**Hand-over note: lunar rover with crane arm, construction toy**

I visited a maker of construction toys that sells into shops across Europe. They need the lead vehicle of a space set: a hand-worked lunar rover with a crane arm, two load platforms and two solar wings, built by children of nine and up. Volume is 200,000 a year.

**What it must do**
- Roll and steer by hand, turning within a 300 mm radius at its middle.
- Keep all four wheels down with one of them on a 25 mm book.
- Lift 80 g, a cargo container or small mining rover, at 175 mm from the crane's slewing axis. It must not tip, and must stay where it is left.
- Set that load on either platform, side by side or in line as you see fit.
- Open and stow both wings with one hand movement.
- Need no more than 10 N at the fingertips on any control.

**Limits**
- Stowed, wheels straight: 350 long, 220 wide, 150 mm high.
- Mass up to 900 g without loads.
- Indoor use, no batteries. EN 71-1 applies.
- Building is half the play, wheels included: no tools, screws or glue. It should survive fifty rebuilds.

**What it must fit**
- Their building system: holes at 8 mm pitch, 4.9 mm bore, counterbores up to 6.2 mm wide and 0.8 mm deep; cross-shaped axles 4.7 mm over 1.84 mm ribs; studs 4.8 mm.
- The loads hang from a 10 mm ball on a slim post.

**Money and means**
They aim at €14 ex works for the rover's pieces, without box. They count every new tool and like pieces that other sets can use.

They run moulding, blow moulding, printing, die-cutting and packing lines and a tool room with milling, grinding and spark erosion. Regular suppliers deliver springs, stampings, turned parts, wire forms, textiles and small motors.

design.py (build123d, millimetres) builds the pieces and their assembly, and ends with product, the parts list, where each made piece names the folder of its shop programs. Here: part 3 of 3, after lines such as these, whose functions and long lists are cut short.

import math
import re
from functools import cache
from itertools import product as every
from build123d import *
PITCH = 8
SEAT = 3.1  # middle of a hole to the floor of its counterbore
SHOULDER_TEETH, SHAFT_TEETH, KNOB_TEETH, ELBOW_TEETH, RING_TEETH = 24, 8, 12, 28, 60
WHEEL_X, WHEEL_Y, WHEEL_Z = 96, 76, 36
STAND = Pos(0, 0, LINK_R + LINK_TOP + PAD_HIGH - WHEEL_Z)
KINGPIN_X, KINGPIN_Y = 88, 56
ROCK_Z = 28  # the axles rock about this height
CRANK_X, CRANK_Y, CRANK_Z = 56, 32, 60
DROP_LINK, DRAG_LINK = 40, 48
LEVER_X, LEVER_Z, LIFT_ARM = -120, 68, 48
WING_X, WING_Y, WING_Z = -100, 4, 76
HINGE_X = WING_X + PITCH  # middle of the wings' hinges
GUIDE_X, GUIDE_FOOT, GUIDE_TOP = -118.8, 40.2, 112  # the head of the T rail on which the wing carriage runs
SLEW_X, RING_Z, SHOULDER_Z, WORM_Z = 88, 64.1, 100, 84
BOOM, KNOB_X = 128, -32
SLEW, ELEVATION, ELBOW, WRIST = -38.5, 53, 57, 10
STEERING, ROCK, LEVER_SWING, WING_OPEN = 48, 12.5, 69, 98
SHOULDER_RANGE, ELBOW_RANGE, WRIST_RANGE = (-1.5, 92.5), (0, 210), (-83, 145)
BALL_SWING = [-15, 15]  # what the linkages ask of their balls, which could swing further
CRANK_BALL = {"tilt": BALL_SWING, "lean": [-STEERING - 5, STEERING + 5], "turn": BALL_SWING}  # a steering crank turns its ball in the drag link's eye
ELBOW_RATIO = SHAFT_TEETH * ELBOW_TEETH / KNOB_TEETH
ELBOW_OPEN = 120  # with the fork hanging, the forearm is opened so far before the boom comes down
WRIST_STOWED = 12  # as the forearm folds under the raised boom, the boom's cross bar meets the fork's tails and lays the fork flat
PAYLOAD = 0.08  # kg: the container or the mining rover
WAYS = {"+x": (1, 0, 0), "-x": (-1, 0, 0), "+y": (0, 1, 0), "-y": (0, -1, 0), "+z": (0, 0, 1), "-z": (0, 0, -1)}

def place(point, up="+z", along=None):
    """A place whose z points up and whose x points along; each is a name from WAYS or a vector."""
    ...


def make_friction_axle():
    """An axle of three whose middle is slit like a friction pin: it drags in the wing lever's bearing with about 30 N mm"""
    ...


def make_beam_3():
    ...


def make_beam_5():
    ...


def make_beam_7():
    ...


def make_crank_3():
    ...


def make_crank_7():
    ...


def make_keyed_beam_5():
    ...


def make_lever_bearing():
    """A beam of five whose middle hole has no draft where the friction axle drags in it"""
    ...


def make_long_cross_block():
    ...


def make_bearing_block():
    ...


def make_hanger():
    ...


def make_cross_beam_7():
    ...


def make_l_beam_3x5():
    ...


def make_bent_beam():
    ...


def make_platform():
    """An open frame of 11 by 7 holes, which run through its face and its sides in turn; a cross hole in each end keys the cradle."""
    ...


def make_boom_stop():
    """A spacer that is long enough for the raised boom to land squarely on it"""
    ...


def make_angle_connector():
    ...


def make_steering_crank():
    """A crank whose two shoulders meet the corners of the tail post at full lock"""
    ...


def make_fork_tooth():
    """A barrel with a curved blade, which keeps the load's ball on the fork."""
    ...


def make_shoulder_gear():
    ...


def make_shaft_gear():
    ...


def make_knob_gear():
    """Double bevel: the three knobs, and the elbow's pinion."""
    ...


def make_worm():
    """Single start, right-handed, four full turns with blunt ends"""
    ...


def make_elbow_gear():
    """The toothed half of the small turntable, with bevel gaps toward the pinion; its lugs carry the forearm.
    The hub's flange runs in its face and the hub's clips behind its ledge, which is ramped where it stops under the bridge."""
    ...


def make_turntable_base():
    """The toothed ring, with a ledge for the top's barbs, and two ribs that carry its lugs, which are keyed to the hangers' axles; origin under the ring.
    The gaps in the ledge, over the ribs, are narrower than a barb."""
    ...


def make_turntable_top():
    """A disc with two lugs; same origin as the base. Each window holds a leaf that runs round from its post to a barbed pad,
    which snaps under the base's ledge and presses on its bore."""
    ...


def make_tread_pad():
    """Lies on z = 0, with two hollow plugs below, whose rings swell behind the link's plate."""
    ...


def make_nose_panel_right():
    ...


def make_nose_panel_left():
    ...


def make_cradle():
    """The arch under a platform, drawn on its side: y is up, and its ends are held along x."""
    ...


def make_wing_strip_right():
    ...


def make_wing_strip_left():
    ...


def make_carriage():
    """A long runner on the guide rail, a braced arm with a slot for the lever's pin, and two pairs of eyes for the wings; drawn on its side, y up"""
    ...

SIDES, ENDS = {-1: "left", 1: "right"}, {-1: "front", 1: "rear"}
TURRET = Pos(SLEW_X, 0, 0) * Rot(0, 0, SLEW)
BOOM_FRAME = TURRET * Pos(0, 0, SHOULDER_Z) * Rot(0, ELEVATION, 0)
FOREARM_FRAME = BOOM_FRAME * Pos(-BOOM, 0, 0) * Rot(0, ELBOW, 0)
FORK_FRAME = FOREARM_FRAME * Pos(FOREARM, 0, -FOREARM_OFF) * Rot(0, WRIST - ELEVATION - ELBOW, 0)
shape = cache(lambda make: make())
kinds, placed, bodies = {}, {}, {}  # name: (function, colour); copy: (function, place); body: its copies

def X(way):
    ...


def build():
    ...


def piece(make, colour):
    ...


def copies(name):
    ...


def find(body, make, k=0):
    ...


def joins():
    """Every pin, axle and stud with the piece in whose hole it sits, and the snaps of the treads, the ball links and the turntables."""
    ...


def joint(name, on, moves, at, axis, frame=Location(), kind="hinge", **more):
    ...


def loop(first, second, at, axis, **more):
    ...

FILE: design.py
def joints_and_loops():
    joints = [
        joint("steering", "chassis", "steering shaft", (0, 0, WHEEL_Z), "+x", range=[-STEERING, STEERING]),
        joint("wing lever", "chassis", "wing lever", (LEVER_X, 0, LEVER_Z), "-y", range=[0, LEVER_SWING],
              holds_by=[find("wing lever", make_friction_axle), find("chassis", make_lever_bearing)]),
        joint("wing lift", "chassis", "carriage", (GUIDE_X, 0, LEVER_Z), "+z", kind="slide", range=[0, LIFT_ARM * math.sin(math.radians(LEVER_SWING))]),
        joint("slew", "chassis", "turret", (SLEW_X, 0, RING_Z), "+z", holds_by=[find("turret", make_turntable_top), find("chassis", make_turntable_base)]),
        joint("shoulder knob", "turret", "shoulder knob", (0, 0, WORM_Z), "+x", TURRET, range=[(a - ELEVATION) * SHOULDER_TEETH for a in SHOULDER_RANGE], after={"elbow knob": (ELBOW_OPEN - ELBOW) * ELBOW_RATIO}),
        joint("shoulder", "turret", "boom", (0, 0, 0), "+y", BOOM_FRAME),
        joint("elbow knob", "boom", "elbow knob", (KNOB_X, 0, 0), "+z", BOOM_FRAME, range=sorted((a - ELBOW) * ELBOW_RATIO for a in ELBOW_RANGE), after={"wrist": WRIST_STOWED}),
        joint("elbow shaft", "boom", "elbow shaft", (KNOB_X, PITCH, 0), "-x", BOOM_FRAME),
        joint("elbow", "boom", "forearm", (0, 0, 0), "+y", FOREARM_FRAME),
        joint("wrist", "forearm", "fork", (0, 0, 0), "+y", FORK_FRAME, range=list(WRIST_RANGE), holds_by="hand")]  # nothing holds it: it hangs by its weight
    loops = [loop("carriage", "wing lever", (LEVER_X + LIFT_ARM, 0, LEVER_Z), "+y", type="slot", along=WAYS["+x"])]
    for s, side in SIDES.items():
        joints.append(joint(f"{side} wing", "carriage", f"{side} wing", (HINGE_X, WING_Y * s, WING_Z), X(-s), range=[0, WING_OPEN]))
    for e, end in ENDS.items():
        axle_body, rod_x = f"{end} axle", (KINGPIN_X + 16) * e
        joints.append(joint(f"{end} rock", "chassis", axle_body, (KINGPIN_X * e, 0, ROCK_Z), "+x", **({"range": [-ROCK, ROCK], "lifted": True} if e < 0 else {})))
        for s, side in SIDES.items():
            name, ball = f"{end} {side}", ((CRANK_X + 16) * e, (CRANK_Y + 8) * s)
            joints += [
                joint(f"{name} kingpin", axle_body, f"{name} knuckle", (KINGPIN_X * e, KINGPIN_Y * s, WHEEL_Z), "+z"),
                joint(f"{name} wheel", f"{name} knuckle", f"{name} wheel", (WHEEL_X * e, WHEEL_Y * s, WHEEL_Z), "+y"),
                joint(f"{name} link", axle_body, f"{name} link", (*ball, CRANK_Z - DROP_LINK), "+z", kind="ball", range=BALL_SWING),
                joint(f"{name} crank", f"{name} link", f"{name} crank", (*ball, CRANK_Z), "+z", kind="ball", range=BALL_SWING)]
            loops += [loop(f"{name} crank", "chassis", (CRANK_X * e, y * s, CRANK_Z), "+y") for y in (16, 24)]
            loops += [loop(f"{end} track rod", f"{name} knuckle", (rod_x, KINGPIN_Y * s, WHEEL_Z + z), "+z") for z in (-SEAT, SEAT)]
        joints += [
            joint(f"{end} drag link", "steering shaft", f"{end} drag link", (rod_x + PITCH * e, 0, ROCK_Z), "+y", kind="ball", range=CRANK_BALL),
            joint(f"{end} track rod", f"{end} drag link", f"{end} track rod", (rod_x + PITCH * e, DRAG_LINK, ROCK_Z), "+y", kind="ball", range=BALL_SWING)]
    for s, side in SIDES.items():
        joints.append(joint(f"{side} tie", f"front {side} crank", f"{side} tie", (-CRANK_X, CRANK_Y * s, CRANK_Z - 32), "+y"))
        loops.append(loop(f"{side} tie", f"rear {side} crank", (CRANK_X, CRANK_Y * s, CRANK_Z - 32), "+y"))
    return joints, loops


def stops():
    def stop(name, at, first, second):
        return {"joint": name, "at": at, "between": [find(*first), find(*second)]}

    shoulder, elbow = [(a - ELEVATION) * SHOULDER_TEETH for a in SHOULDER_RANGE], [(a - ELBOW) * ELBOW_RATIO for a in ELBOW_RANGE]
    return [
        *[stop("steering", STEERING * s, ("steering shaft", make_steering_crank), ("chassis", make_crank_3)) for s in SIDES],
        stop("front rock", -ROCK, ("rear left crank", make_l_beam_3x5), ("chassis", make_platform)),
        stop("front rock", ROCK, ("front left crank", make_l_beam_3x5), ("chassis", make_platform)),
        stop("wing lever", 0, ("carriage", make_carriage), ("chassis", make_hanger)),
        stop("wing lever", LEVER_SWING, ("wing lever", make_crank_3), ("chassis", make_bent_beam)),
        stop("shoulder knob", shoulder[0], ("boom", make_beam_5), ("turret", make_crank_7)),
        stop("shoulder knob", shoulder[1], ("boom", make_keyed_beam_5), ("turret", make_boom_stop)),
        stop("elbow knob", elbow[0], ("fork", make_long_cross_block), ("boom", make_beam_3)),
        stop("elbow knob", elbow[1], ("forearm", make_cross_beam_7), ("boom", make_beam_3, 1)),
        stop("wrist", WRIST_RANGE[0], ("fork", make_beam_3), ("forearm", make_beam_7)),
        stop("wrist", WRIST_RANGE[1], ("fork", make_fork_tooth), ("forearm", make_bearing_block))]


def crane(slew, elevation, elbow):
    return {"slew": slew - SLEW, "shoulder knob": (elevation - ELEVATION) * SHOULDER_TEETH, "elbow knob": (elbow - ELBOW) * ELBOW_RATIO, "wrist": ELEVATION + ELBOW - elevation - elbow}


# ---------------------------------------------------------------- the building steps
# A step is "the side from which it comes: pieces and their numbers". "+y 8 +z" comes down from +z and is then pushed home 8 mm from +y.

STEPS = {
    "chassis unit 1": "+z: Turntable base black 1; +z: Turntable top black 1; -y: Pin black 35; -y: Beam 5 dark 1",
    "bumper strut 1": "+z: Bent beam black 1; +y: Axle pin blue 1 2; +y: L beam 2x4 dark 1",
    "side rail 1": "+z: Axle 2 red 3; -x: Chin panel left white 1; +x: Straight connector dark 2; +x: Straight hub dark 1; +x: Elbow dark 5",
    "chassis unit 2": "+z: Bearing block black 6; -y: Pin black 27; -y: L beam 3x5 black 6; +y: Pivot pin grey 4; -y: Bush black 6",
    "chassis unit 3": "+z: Axle beam black 2; -x: Axle 3 grey 5; +x: Hanger black 1; -x: Hanger black 2",
    "chassis unit 4": "+z: Beam 2 black 1; -y: Long pin blue 33",
    "bumper strut 2": "+z: Bent beam black 2; -y: Axle pin blue 4 5; -y: L beam 2x4 dark 2",
    "side rail 2": "+z: Axle 2 red 8; -x: Chin panel right white 1; +x: Straight connector dark 3; +x: Straight hub dark 2; +x: Elbow dark 7",
    "front rail 1": "+z: Axle 2 red 2; +y: Straight connector dark 1; +y: Axle 2 red 7; -y: Elbow dark 4; +y: Elbow dark 6",
    "wing lever unit 1": "+z: Carriage black 1; -y: Axle 3 black 5; -y: Keyed beam 7 black 1; +y: Keyed beam 7 black 2",
    "nose face 1": "+z: Axle 4 black 5; +z: Elbow dark 3; -z: Long cross block dark 1; -z: Nose face dark 1",
    "chassis unit 5": "+z: Beam 3 grey 3; +y: Pin black 26; +y: Beam 5 black 1",
    "rear left crank unit 1": "+z: Axle pin grey 5; +y: Beam 15 dark 1; -y: L beam 3x5 dark 3",
    "chassis unit 6": "+z: Beam 3 grey 4; -y: Pin black 34; -y: Beam 5 black 2",
    "rear right crank unit 1": "+z: Axle pin grey 6; -y: Beam 15 dark 2; +y: L beam 3x5 dark 4",
    "rear right knuckle": "+z: Knuckle dark 4; -y: Wheel axle red 4; +z: Axle 4 tan 4",
    "rear left knuckle": "+z: Knuckle dark 3; +y: Wheel axle red 3; +z: Axle 4 tan 3",
    "front right knuckle": "+z: Knuckle dark 2; -y: Wheel axle red 2; +z: Axle 4 tan 2",
    "front left knuckle": "+z: Knuckle dark 1; +y: Wheel axle red 1; +z: Axle 4 tan 1",
    "right wing": "+z: Wing plate right black 1; +y: Wing strip right white 1; -y: Tile navy 7 9 11; -y: Tile black 2, Tile navy 8 10 12",
    "antenna 1": "+z: Antenna black 2; -z: Bush black 2",
    "left wing": "+z: Wing plate left black 1; -y: Wing strip left white 1; +y: Tile navy 1 3 5; +y: Tile black 1, Tile navy 2 4 6",
    "antenna 2": "+z: Antenna black 1; -z: Bush black 1",
    "right platform": """
        +z: Platform white 2; +y 8 +z: Pin black 54 58; +y 8 +z: Cross block grey 13 17; -y 8 +z: Pin black 56 60; -y 8 +z: Cross block grey 15 19;
        -z: Cradle white 2; -x: Axle 2 black 5; +z: Pin black 53; +z: Cross block grey 12; +x 16 +y: Long axle pin black 6; +z: Pin black 55;
        +z: Cross block grey 14; +x 16 +y: Long axle pin black 7; +z: Pin black 57; +z: Cross block grey 16; -x 16 +y: Long axle pin black 8; +z: Pin black 59;
        +z: Cross block grey 18; -x 16 +y: Long axle pin black 9; +x 8 +y: Spacer red 5 6; -x 8 +y: Spacer red 7 8; +x: Axle 2 black 6""",
    "left platform": """
        +z: Platform white 1; +y 8 +z: Pin black 48 52; +y 8 +z: Cross block grey 7 11; -y 8 +z: Pin black 46 50; -y 8 +z: Cross block grey 5 9;
        -z: Cradle white 1; -x: Axle 2 black 3; +z: Pin black 45; +z: Cross block grey 4; +x 16 +y: Long axle pin black 2; +z: Pin black 47;
        +z: Cross block grey 6; +x 16 -y: Long axle pin black 3; +z: Pin black 49; +z: Cross block grey 8; -x 16 +y: Long axle pin black 4; +z: Pin black 51;
        +z: Cross block grey 10; -x 16 -y: Long axle pin black 5; +x 8 +y: Spacer red 1 2; -x 8 +y: Spacer red 3 4; +x: Axle 2 black 4""",
    "turret unit 1": "+z: Beam 3 white 3; turret -y: Pin black 73; turret -y: Crank 7 white 1",
    "turret unit 2": "+z: Beam 3 white 4; turret +y: Pin black 78; turret +y: Crank 7 white 2",
    "turret rail 1": "+z: Axle 2 red 12; turret +y: Straight connector dark 5; turret +y: Axle 2 red 14; turret +y: Elbow dark 11; turret -y: Elbow dark 9",
    "boom unit 1": "+z: Cross beam 7 grey 1; turret -y: Long pin grey 1",
    "boom unit 2": "+z: Cross beam 7 grey 2; turret -y: Long pin grey 2",
    "boom unit 3": "+z: Beam 5 white 4; boom -z: Pin black 84; boom -z: Keyed beam 5 white 1",
    "boom unit 4": "+z: Long cross block dark 3; boom -z: Long pin blue 56",
    "boom unit 5": "+z: L beam 2x4 azure 1; boom -z: Stud pin tan 2",
    "boom and forearm 1": """
        +z: Knob gear black 4; boom -x: Axle 11 yellow 2; boom +x: Yoke black 1; boom -x: Elbow hub grey 1; turret +y: Thin beam white 1 2;
        boom -z: Axle 4 grey 3; boom +x: Axle 2 red 15 16; boom +x: Boom panel white 2; turret -y: @boom unit 1; boom -z: Axle 2 red 18;
        boom -z: Thin beam grey 1; boom -z: Axle 2 red 17; boom +z: Half bush yellow 3 4; turret -y: @boom unit 2; turret -y: Long pin blue 55 57;
        turret -y: Boom panel white 1; boom +x: Axle pin blue 11 12 14 15; boom +x: Bulkhead white 1; boom -z: Axle 3 black 9; boom +z: Keyed beam 5 white 2;
        boom +z: Pin black 86; boom +z: @boom unit 3; boom -z: @boom unit 4; boom +z: Pin red 3; boom +z: @boom unit 5; boom -z: Axle 6 red 1;
        boom -z: Half bush yellow 6; boom -z: Worm grey 2; boom +x 8 boom -z: Shaft gear dark 1; boom -x: Axle pin blue 13 16; boom -x: Beam 3 white 6;
        boom +z: Pin grey 1, Pin red 2; boom +z: Pin black 87, Pin block grey 1, Stud pin tan 1; boom +z: Long cross block dark 4""",
    "fork unit 1": "+z: Angle connector grey 2; fork +z: Angle hub grey 2; fork -x: Long cross block dark 6",
    "forearm": """
        +z: Angle connector grey 1; fork +z: Angle hub grey 1; fork -x: Long cross block dark 5; turret +y: Long pin blue 58 59, Long smooth pin grey 1;
        turret +y: Beam 3 white 7, Beam 7 azure 3; turret +y: @fork unit 1; turret -y: Pin black 91; turret -y: Bearing block grey 3;
        forearm +z: Pin black 92 93; forearm +z: Cross beam 7 white 1; turret -y: Pin black 90; turret -y: Cross block grey 20; forearm -z: Axle 5 dark 1;
        forearm +z: Axle block grey 3; forearm +z: Elbow gear black 1; forearm +z: Axle block grey 4; forearm -z: Axle 4 dark 1; turret +y: Stud pin grey 2;
        fork -x: Axle 2 red 20 21; turret -y: Axle pin blue 17, Pin black 88 89; fork -x: Fork tooth red 1 2; turret -y: L beam 2x4 white 1, Stud pin grey 1""",
    "crane": """
        +z: Axle 9 red 1; turret -x: Worm grey 1; turret +x: Half bush yellow 2; turret -x: Half bush yellow 1; turret +x: Axle block grey 2;
        turret -x: Axle block grey 1; turret -y: Axle 5 grey 1, Axle 5 yellow 1; turret +y: Turret cheek black 2; turret -y: Shoulder gear dark 1;
        turret -y: Turret cheek black 1; turret +y: Keyed beam 5 black 2; turret -y: Keyed beam 5 black 1; turret -y: Pin black 76 77; turret -y: @turret unit 1;
        turret +y: Pin black 81 82; turret +y: @turret unit 2; turret +y: Pin black 79; turret +y: Turret beam white 2; +z: Axle pin blue 9; +z: Elbow dark 10;
        turret +x: Axle 3 black 7; turret -y: Pin black 74; turret -y: Turret beam white 1; +z: Axle pin blue 7; turret +x: Beam 7 white 1; +z: Elbow dark 8;
        turret +x: Long pin blue 53; turret +x: Axle 3 black 6, Spacer grey 3; turret +x: @turret rail 1; turret +x: Straight connector dark 4;
        turret +x: Bush red 8; turret +y: Axle pin blue 10, Pin blue 9 10; turret -y: Axle 5 grey 2, Axle pin blue 8, Pin blue 6 7;
        turret -y: Bush white 1, End connector black 1, Spacer black 11, Spacer white 6;
        turret +y: Axle 3 yellow 2, Bush white 2, End connector black 2, Pin blue 8, Spacer black 12, Spacer white 8;
        turret -x: Pin black 75 80, Pivot pin blue 1 2; turret -x: Boom stop white 1 2, Shield left white 2, Shield right white 2;
        boom -x: Long cross block dark 2; +z: @boom and forearm 1; turret +y: Axle 5 grey 3; turret -x: Shield middle white 1 2;
        turret -x: Shield left white 1, Shield right white 1; turret +y: Axle 2 red 13, Beam 7 azure 2, Spacer white 7;
        turret +x: Axle 3 blue 1 2, Knob gear black 2; boom -z: Axle 4 grey 1 2; turret -y: Beam 7 azure 1, Pin blue 5;
        boom -z: Bush white 3 4, Long pin blue 54; boom -z: Beam 5 white 1 3; turret -y: Axle 2 red 11, Axle 3 black 10, Spacer white 5;
        boom -z: Axle pin black 5 6, Half bush yellow 5, Pin black 83 85; boom +z: Fin white 1 2, Knob gear black 3;
        boom -z: Axle 2 red 19, Axle 3 black 8, Axle 3 red 1 2, Beam 3 white 5, Beam 5 white 2; turret -y: @forearm""",
    "rover": """
        +z: Axle beam black 4; -x: Axle 3 grey 6; +x: Hanger black 4; -x: Hanger black 3; -y: Long pin blue 20 22; -y: Beam 9 black 3; +y: Long pin blue 18 29;
        +y: Crank 3 black 1, L beam 3x5 black 4; +z: Spacer black 9; +z: @chassis unit 1; -y: Axle 7 red 1; -y: Long pin black 11, Long pin blue 17;
        -y: Beam 15 black 2; +y: Long pin black 7, Long pin blue 3; +y: L beam 3x5 black 1; -y: Long pin blue 30; -y: Beam 7 black 7;
        -y: Long pin black 15, Long pin blue 4 37, Pin black 37; -y: Beam 5 dark 3, Beam 9 black 1; -y: @bumper strut 1; +y: Pin black 40;
        +y: Lever bearing black 1; +y: Pin black 39; +y: Beam 11 black 1; -y: Pin black 5 6; -y: L beam 3x5 black 2; -y: Pin black 3;
        -y: Axle 9 black 1, Bearing block black 3; +z: Axle pin tan 1; -y: Bush red 5; -y: Keyed connector grey 1; +z: Side panel left white 1; -y: @side rail 1;
        +y: Pin black 4; +y: Beam 15 black 1; +y: Long pin blue 1 2 15 16; +y: Bearing block grey 1 2; -x: Axle 9 yellow 1; +x 8 +y: Axle joiner yellow 2;
        -y: Pin black 20 21 22; -y: L beam 3x5 black 5; -y: Pin black 19; -y: Bearing block black 5; -y: Pivot pin grey 3; +y: Pin blue 1 3;
        +y: L beam 2x4 black 1 3; +y: Long pin black 1 2 3 4 5 6 9 10, Long pin blue 24; +y: Beam 5 black 3 4, Cross beam 5 black 1 2, Shaft bearing black 2;
        +y: Beam 15 black 3 4, Beam 9 black 4, L beam 2x4 black 4; +y: Bush black 5, Pin black 28 29 30, Pin blue 4; +y: @chassis unit 2; +y: Long pin blue 6 8;
        +y: @chassis unit 3; +y: @chassis unit 4; -x 8 +y: Axle joiner yellow 1; +y: Long pin blue 10; +y: Shaft bearing black 1; -x: Axle 11 yellow 1;
        -x: Crank 2 grey 1; +y: Bush pin red 1, Long pin black 13 14, Long pin blue 31 36; +y: Cross block grey 1, L beam 2x4 black 5; +y: Guide rail black 1;
        +y: Beam 11 black 2; +y: Beam 7 black 8, Pin black 43, Pin red 1; +y: Lever bearing black 2, Long pin black 16, Long pin blue 41, Pin black 41;
        +y: Beam 5 dark 4, Beam 9 black 2, Pin black 44; +y: @bumper strut 2; +y: L beam 2x4 black 2; +y: Pin black 12 13 14, Pin blue 2; +y: L beam 3x5 black 3;
        +y: Pin black 11; +y: Bearing block black 4; +z: Axle pin tan 2; +y: Bush red 6; +y: Keyed connector grey 2; +z: Side panel right white 1;
        +y: @side rail 2; -x: Axle 2 red 1 6; -x: @front rail 1; -y 16 +x: Axle 2 red 10; +y 16 +x: Axle 2 red 5; +z: @wing lever unit 1;
        -y: Friction axle yellow 1; +y: Axle 3 yellow 1; +z: @right wing; +z: @left wing; +x 48 +z: Axle 5 black 1 2; +x: Long axle pin black 1;
        -x: @nose face 1; -y: Pin black 25; -y: @chassis unit 5; -y: @rear left crank unit 1; +y: Pin black 33; +y: @chassis unit 6;
        +y: @rear right crank unit 1; +z: @rear right knuckle; +z: @rear left knuckle; +z: @front right knuckle; +z: @front left knuckle; +y 8 +z: Beam 5 grey 2;
        -y: Long pin blue 35; +y: Axle pin blue 6, Beam 3 white 2; +y: Nose panel right white 1; +z: @antenna 1; -y: Long pin blue 32; -y 8 +z: Beam 5 grey 1;
        -y: Long pin blue 34; -y: Axle pin blue 3, Beam 3 white 1; -y: Nose panel left white 1; +z: @antenna 2; +x 8 +y: Ball pin black 1; +x: Axle 13 yellow 1;
        +x: Steering crank grey 1; -x 8 +y: Ball pin black 3; -y 16 -x: Long pin blue 40; -y: Long pin blue 39; -y 16 -x: Beam 2 red 1;
        +y 16 -x: Long pin blue 44; +y: Long pin blue 43; +y 16 -x: Beam 2 red 2; -y: Long pin black 8, Long pin blue 5 7 9; -y 16 +x: Beam 7 black 2;
        +z 8 +x: Long pin blue 45; +z 16 -y: Beam 3 black 1; +y 16 +x: Beam 7 black 3; +z 8 +x: Long pin blue 47; +z 16 +y: Beam 3 black 3;
        +z 8 -y: Cross beam 5 black 3; -y: Long pin black 12, Long pin blue 19 21 23; -y 8 +x: Beam 7 black 5; +y 8 +x: Beam 7 black 6;
        +x 8 +y: Drag link black 1; -x: Ball pin black 2; +x 8 +y: Bearing block dark 2; -y: Pivot pin grey 1; +y 8 +z: Bush black 3; +y: Pivot pin grey 2;
        -y 8 +z: Bush black 4; -y 8 -x: Lamp bracket grey 1; +y 8 -x: Lamp bracket grey 2; -z: Long pin blue 46 48, Pin black 61 64; -z: Axle beam black 1;
        +x: Ball arm red 1 2; -z: Long pin blue 50 52, Pin black 67 70; -z: Axle beam black 3; -x 8 +y: Ball arm red 3, Drag link black 2; +x: Ball pin black 4;
        -x 8 +y: Ball arm red 4, Bearing block red 2; +z 8 +x: Long pin blue 49 51; +z 16 +x: Beam 3 black 5 7; -y: Pin black 8; -y: Cross block dark 1;
        +y: Pin black 16; +y: Cross block dark 2; +z: Axle pin grey 1 2; +z 8 +y: Beam 7 black 1, Cross beam 5 black 4; +z 8 +x: Cross beam 5 black 5 6;
        +x 8 -y: Axle pin black 1, Pin black 62; +x 8 -y: Beam 3 black 2; +x 8 +y: Axle pin black 2, Pin black 65; +x 8 +y: Beam 3 black 4;
        -x 8 -y: Axle pin black 3, Pin black 68; -x 8 -y: Beam 3 black 6; -x 8 +y: Axle pin black 4, Pin black 71; -x 8 +y: Beam 3 black 8; -y: Pin black 24;
        -y: Cross block dark 3; +y: Pin black 32; +y: Cross block dark 4; -x: Axle 2 black 1 2; +x: Axle 3 black 1 3; +z: Axle pin grey 3 4;
        +z: Beam 7 black 4, Stop axle tan 1 3; +x: Bush red 7, Nose stripe left red 1, Nose stripe right red 1; -x: Lamp base dark 1 2;
        +x: Knob gear black 1, Nose tail left azure 1, Nose tail right azure 1, Spacer dark 1; -x: Axle 3 black 2 4, Lens clear 1 2;
        -y: Pin black 7 23, Smooth pin grey 1; -y: Cross block black 1 3, L beam 3x5 dark 1; +y: Pin black 15 31, Smooth pin grey 2;
        +y: Axle 3 grey 2, Cross block black 2 4, L beam 3x5 dark 2, Pin black 36, Spacer black 10; -z: Axle 4 black 1 2 3 4;
        -z: Bearing block dark 1, Bearing block red 1, Bush red 1 2 3 4; -z: Pin black 63 66 69 72, Spacer black 1 3 5 7;
        -z: Keyed beam 5 grey 1 2, Track rod black 1 2; -y: Drop link grey 1 3, Pin black 9 10 38;
        -y: Ball pin red 3 5, Beam 3 dark 1, Beam 3 grey 1, Crank 3 black 2, Elbow dark 1, Long pin blue 38; -y: @rear left wheel; -y: @front left wheel;
        -y: Cross block grey 2, Long pin blue 11 25, Pin black 1, Pin tan 1, Wheel cover white 1 3;
        -y: Axle 2 red 4, Bearing block black 1, Dish white 1 3, Spacer grey 1, Spacer red 9, Spacer white 1 3;
        +y: Beam 5 dark 2, Drop link grey 2 4, Pin black 17 18 42; +z: Long pin blue 12 14 26 28; +z: Spacer black 2 4 6 8, Stop axle tan 2 4;
        +y: Axle 3 grey 1 3 4, Ball pin red 4 6, Beam 3 dark 2, Beam 3 grey 2, Crank 3 black 3, Elbow dark 2, Long pin blue 42; +y: @rear right wheel;
        +y: @front right wheel; +y: Cross block grey 3, Long pin blue 13 27, Pin black 2, Pin tan 2, Wheel cover white 2 4;
        +y: Axle 2 red 9, Bearing block black 2, Dish white 2 4, Spacer grey 2, Spacer red 10, Spacer white 2 4; +z: Beam 7 dark 1 2; +z: Ball pin red 1 2;
        +y: @right platform; -y: @left platform; +z: @crane; turret -y: Bush pin red 2 3; turret +y: Bush pin red 4 5""",
}
FRAMES = {"": Location(), "turret": TURRET, "boom": BOOM_FRAME, "forearm": FOREARM_FRAME, "fork": FORK_FRAME}


def direction(words):
    frame, _, way = words.strip().rpartition(" ")
    return Plane(FRAMES[frame] * place((0, 0, 0), way)).z_dir


@cache
def corners(copy):
    make, spot = placed[copy]
    low, high = extent(make)
    return [(spot * Pos(corner)).position for corner in every(*zip(low, high))]


@cache
def extent(make):
    box = shape(make).bounding_box(optimal=False)
    return box.min, box.max


def wheel_steps(name):
    """The tread is clipped together round the sprocket, each link's jaws down over the bar before, and the pads are pressed into it.
    The ring is closed by swinging the first link's jaws down over the last bar."""
    sprocket, tread = bodies[name][1], bodies[name][4:]
    links, pads = tread[::2], tread[1::2]
    outward = [Plane(placed[link][1]).z_dir for link in links]
    notches = [a + b for a, b in zip(outward, outward[1:] + outward[:1])]
    steps = [{"put": [sprocket]}] + [{"put": [link], "from": list(notch.normalized()), "travel": 2 * PITCH} for link, notch in zip(links, notches)]
    steps += [{"put": [pad], "from": list(way), "travel": 2 * PITCH} for pad, way in zip(pads, outward)]
    return steps, [sprocket, *tread]


def order(name="rover"):
    """The steps of one group, and the copies that it holds."""
    if name not in STEPS:
        return wheel_steps(name)
    steps, there = [], []
    for line in STEPS[name].split(";"):
        moves, what = (text.strip() for text in line.split(":"))
        if what.startswith("@"):
            inner, new = order(what[1:])
            steps.append({"group": what[1:], "steps": inner})
            step = {"put": [what]}
        else:
            new = [f"{kind}-{n}" for kind, numbers in re.findall(r"(\w[^,]*[a-z]) ([\d ]+)", what) for n in numbers.split()]
            step = {"put": new}
        if there:
            *home, last = re.split(r" (\d+) ", moves)
            way = direction(last)
            travel = math.ceil(max(p.dot(way) for c in there for p in corners(c)) - min(p.dot(way) for c in new for p in corners(c))) + 1
            step |= {"path": [list(direction(home[0]) * int(home[1])), list(way * travel)]} if home else {"from": list(way), "travel": travel}
        steps.append(step)
        there += new
    return steps, there


if __name__ == "__main__":
    build()
    assembly = Compound(children=[
        *copies("Angle connector grey"),  # Angle connector grey
        *copies("Angle hub grey"),  # Angle hub grey
        *copies("Antenna black"),  # Antenna black
        *copies("Axle 11 yellow"),  # Axle 11 yellow
        *copies("Axle 13 yellow"),  # Axle 13 yellow
        *copies("Axle 2 black"),  # Axle 2 black
        *copies("Axle 2 red"),  # Axle 2 red
        *copies("Axle 3 black"),  # Axle 3 black
        *copies("Axle 3 blue"),  # Axle 3 blue
        *copies("Axle 3 grey"),  # Axle 3 grey
        *copies("Axle 3 red"),  # Axle 3 red
        *copies("Axle 3 yellow"),  # Axle 3 yellow
        *copies("Axle 4 black"),  # Axle 4 black
        *copies("Axle 4 dark"),  # Axle 4 dark
        *copies("Axle 4 grey"),  # Axle 4 grey
        *copies("Axle 4 tan"),  # Axle 4 tan
        *copies("Axle 5 black"),  # Axle 5 black
        *copies("Axle 5 dark"),  # Axle 5 dark
        *copies("Axle 5 grey"),  # Axle 5 grey
        *copies("Axle 5 yellow"),  # Axle 5 yellow
        *copies("Axle 6 red"),  # Axle 6 red
        *copies("Axle 7 red"),  # Axle 7 red
        *copies("Axle 9 black"),  # Axle 9 black
        *copies("Axle 9 red"),  # Axle 9 red
        *copies("Axle 9 yellow"),  # Axle 9 yellow
        *copies("Axle beam black"),  # Axle beam black
        *copies("Axle block grey"),  # Axle block grey
        *copies("Axle joiner yellow"),  # Axle joiner yellow

        *copies("Axle pin black"),  # Axle pin black
        *copies("Axle pin blue"),  # Axle pin blue
        *copies("Axle pin grey"),  # Axle pin grey
        *copies("Axle pin tan"),  # Axle pin tan
        *copies("Ball arm red"),  # Ball arm red
        *copies("Ball pin black"),  # Ball pin black
        *copies("Ball pin red"),  # Ball pin red
        *copies("Beam 11 black"),  # Beam 11 black
        *copies("Beam 15 black"),  # Beam 15 black
        *copies("Beam 15 dark"),  # Beam 15 dark
        *copies("Beam 2 black"),  # Beam 2 black
        *copies("Beam 2 red"),  # Beam 2 red
        *copies("Beam 3 black"),  # Beam 3 black
        *copies("Beam 3 dark"),  # Beam 3 dark
        *copies("Beam 3 grey"),  # Beam 3 grey
        *copies("Beam 3 white"),  # Beam 3 white
        *copies("Beam 5 black"),  # Beam 5 black
        *copies("Beam 5 dark"),  # Beam 5 dark
        *copies("Beam 5 grey"),  # Beam 5 grey
        *copies("Beam 5 white"),  # Beam 5 white
        *copies("Beam 7 azure"),  # Beam 7 azure
        *copies("Beam 7 black"),  # Beam 7 black
        *copies("Beam 7 dark"),  # Beam 7 dark
        *copies("Beam 7 white"),  # Beam 7 white
        *copies("Beam 9 black"),  # Beam 9 black
        *copies("Bearing block black"),  # Bearing block black
        *copies("Bearing block dark"),  # Bearing block dark
        *copies("Bearing block grey"),  # Bearing block grey
        *copies("Bearing block red"),  # Bearing block red
        *copies("Bent beam black"),  # Bent beam black
        *copies("Boom panel white"),  # Boom panel white
        *copies("Boom stop white"),  # Boom stop white
        *copies("Bulkhead white"),  # Bulkhead white
        *copies("Bush black"),  # Bush black
        *copies("Bush pin red"),  # Bush pin red
        *copies("Bush red"),  # Bush red
        *copies("Bush white"),  # Bush white
        *copies("Carriage black"),  # Carriage black
        *copies("Chin panel left white"),  # Chin panel left white
        *copies("Chin panel right white"),  # Chin panel right white
        *copies("Cradle white"),  # Cradle white
        *copies("Crank 2 grey"),  # Crank 2 grey
        *copies("Crank 3 black"),  # Crank 3 black
        *copies("Crank 7 white"),  # Crank 7 white
        *copies("Cross beam 5 black"),  # Cross beam 5 black
        *copies("Cross beam 7 grey"),  # Cross beam 7 grey
        *copies("Cross beam 7 white"),  # Cross beam 7 white
        *copies("Cross block black"),  # Cross block black
        *copies("Cross block dark"),  # Cross block dark
        *copies("Cross block grey"),  # Cross block grey
        *copies("Dish white"),  # Dish white
        *copies("Drag link black"),  # Drag link black
        *copies("Drop link grey"),  # Drop link grey
        *copies("Elbow dark"),  # Elbow dark
        *copies("Elbow gear black"),  # Elbow gear black
        *copies("Elbow hub grey"),  # Elbow hub grey
        *copies("End connector black"),  # End connector black
        *copies("Fin white"),  # Fin white
        *copies("Fork tooth red"),  # Fork tooth red
        *copies("Friction axle yellow"),  # Friction axle yellow
        *copies("Guide rail black"),  # Guide rail black
        *copies("Half bush yellow"),  # Half bush yellow
        *copies("Hanger black"),  # Hanger black
        *copies("Keyed beam 5 black"),  # Keyed beam 5 black
        *copies("Keyed beam 5 grey"),  # Keyed beam 5 grey
        *copies("Keyed beam 5 white"),  # Keyed beam 5 white
        *copies("Keyed beam 7 black"),  # Keyed beam 7 black
        *copies("Keyed connector grey"),  # Keyed connector grey
        *copies("Knob gear black"),  # Knob gear black
        *copies("Knuckle dark"),  # Knuckle dark
        *copies("L beam 2x4 azure"),  # L beam 2x4 azure
        *copies("L beam 2x4 black"),  # L beam 2x4 black
        *copies("L beam 2x4 dark"),  # L beam 2x4 dark
        *copies("L beam 2x4 white"),  # L beam 2x4 white
        *copies("L beam 3x5 black"),  # L beam 3x5 black
        *copies("L beam 3x5 dark"),  # L beam 3x5 dark
        *copies("Lamp base dark"),  # Lamp base dark
        *copies("Lamp bracket grey"),  # Lamp bracket grey
        *copies("Lens clear"),  # Lens clear
        *copies("Lever bearing black"),  # Lever bearing black
        *copies("Long axle pin black"),  # Long axle pin black
        *copies("Long cross block dark"),  # Long cross block dark
        *copies("Long pin black"),  # Long pin black
        *copies("Long pin blue"),  # Long pin blue
        *copies("Long pin grey"),  # Long pin grey
        *copies("Long smooth pin grey"),  # Long smooth pin grey
        *copies("Nose face dark"),  # Nose face dark
        *copies("Nose panel left white"),  # Nose panel left white
        *copies("Nose panel right white"),  # Nose panel right white
        *copies("Nose stripe left red"),  # Nose stripe left red
        *copies("Nose stripe right red"),  # Nose stripe right red
        *copies("Nose tail left azure"),  # Nose tail left azure
        *copies("Nose tail right azure"),  # Nose tail right azure
        *copies("Pin black"),  # Pin black
        *copies("Pin block grey"),  # Pin block grey
        *copies("Pin blue"),  # Pin blue
        *copies("Pin grey"),  # Pin grey
        *copies("Pin red"),  # Pin red
        *copies("Pin tan"),  # Pin tan
        *copies("Pivot pin blue"),  # Pivot pin blue
        *copies("Pivot pin grey"),  # Pivot pin grey
        *copies("Platform white"),  # Platform white
        *copies("Shaft bearing black"),  # Shaft bearing black
        *copies("Shaft gear dark"),  # Shaft gear dark
        *copies("Shield left white"),  # Shield left white
        *copies("Shield middle white"),  # Shield middle white
        *copies("Shield right white"),  # Shield right white
        *copies("Shoulder gear dark"),  # Shoulder gear dark
        *copies("Side panel left white"),  # Side panel left white
        *copies("Side panel right white"),  # Side panel right white
        *copies("Smooth pin grey"),  # Smooth pin grey
        *copies("Spacer black"),  # Spacer black
        *copies("Spacer dark"),  # Spacer dark
        *copies("Spacer grey"),  # Spacer grey
        *copies("Spacer red"),  # Spacer red
        *copies("Spacer white"),  # Spacer white
        *copies("Sprocket black"),  # Sprocket black
        *copies("Steering crank grey"),  # Steering crank grey
        *copies("Stop axle tan"),  # Stop axle tan
        *copies("Straight connector dark"),  # Straight connector dark
        *copies("Straight hub dark"),  # Straight hub dark
        *copies("Stud pin grey"),  # Stud pin grey
        *copies("Stud pin tan"),  # Stud pin tan
        *copies("Thin beam grey"),  # Thin beam grey
        *copies("Thin beam white"),  # Thin beam white
        *copies("Tile black"),  # Tile black
        *copies("Tile navy"),  # Tile navy
        *copies("Track rod black"),  # Track rod black
        *copies("Tread link white"),  # Tread link white
        *copies("Tread pad azure"),  # Tread pad azure
        *copies("Turntable base black"),  # Turntable base black
        *copies("Turntable top black"),  # Turntable top black
        *copies("Turret beam white"),  # Turret beam white
        *copies("Turret cheek black"),  # Turret cheek black
        *copies("Wheel axle red"),  # Wheel axle red
        *copies("Wheel cover white"),  # Wheel cover white
        *copies("Wing plate left black"),  # Wing plate left black
        *copies("Wing plate right black"),  # Wing plate right black
        *copies("Wing strip left white"),  # Wing strip left white
        *copies("Wing strip right white"),  # Wing strip right white
        *copies("Worm grey"),  # Worm grey
        *copies("Yoke black"),  # Yoke black
    ])
    joints, loops = joints_and_loops()
    wheels = [f"{end} {side} wheel" for end in ENDS.values() for side in SIDES.values()]
    product = {
        "name": "Lunar rover with crane arm",
        "yearly": 200000,
        "pieces": {name: piece(*kind) for name, kind in kinds.items()},
        "bodies": bodies,
        "joins": joins(),
        "joints": joints,
        "loops": loops,
        "stops": stops(),
        "couples": [
            {"follows": "shoulder", "drive": "shoulder knob", "ratio": 1 / SHOULDER_TEETH, "between": [find("boom", make_shoulder_gear), find("shoulder knob", make_worm)]},
            {"follows": "elbow shaft", "drive": "elbow knob", "ratio": -1 / SHAFT_TEETH, "between": [find("elbow shaft", make_shaft_gear), find("elbow knob", make_worm)]},
            {"follows": "elbow", "drive": "elbow shaft", "ratio": -KNOB_TEETH / ELBOW_TEETH, "between": [find("forearm", make_elbow_gear), find("elbow shaft", make_knob_gear)]}],
        "followers": [
            {"joint": "left wing", "between": [find("left wing", make_wing_strip_left), find("chassis", make_nose_panel_left)], "toward": 1},
            {"joint": "right wing", "between": [find("right wing", make_wing_strip_right), find("chassis", make_nose_panel_right)], "toward": 1}],
        "rolls": {"along": [-1, 0, 0], "wheels": [[wheel] + [copy for copy in bodies[wheel] if placed[copy][0] is make_tread_pad] for wheel in wheels]},
        "drives": [],  # every axis is worked by hand
        "tools": [{"on": find("fork", make_fork_tooth), "at": list((STAND * FORK_FRAME * Pos(0, 0, -20)).position), "payload_kg": PAYLOAD}],
        "order": order()[0],
        "show": [
            {"move": {"roll": 120}, "seconds": 1},
            {"move": {"steering": 45}, "seconds": 0.6},
            {"move": {"steering": 0, "wing lever": LEVER_SWING}, "seconds": 1},
            {"move": crane(-32, 40, 50), "seconds": 0.8},
            {"move": crane(-32, 75, 55), "seconds": 0.8},
            {"move": crane(95, 75, 75), "seconds": 1},
            {"move": crane(95, 15, 70), "seconds": 1.2}],
        "carries": [{"on": [find("chassis", make_cradle, k)], "newtons": 9.81 * PAYLOAD} for k in range(2)]
        + [{"on": [find("fork", make_angle_connector, k) for k in range(2)], "newtons": 9.81 * PAYLOAD}],
        "spec": {
            "grams": 805,
            "size": [310, 190, None],
            "work": [  # N mm at shoulder and elbow: the arm stretched level with its load
                {"drive": "shoulder knob", "by": "finger", "out": "shoulder", "travel": 75, "newtons": 230},
                {"drive": "elbow knob", "by": "finger", "out": "elbow", "travel": 120, "newtons": 65},
                {"drive": "wing lever", "by": "finger", "out": "wing lift", "travel": 44, "newtons": 0.3}]},  # N: carriage and wings
    }
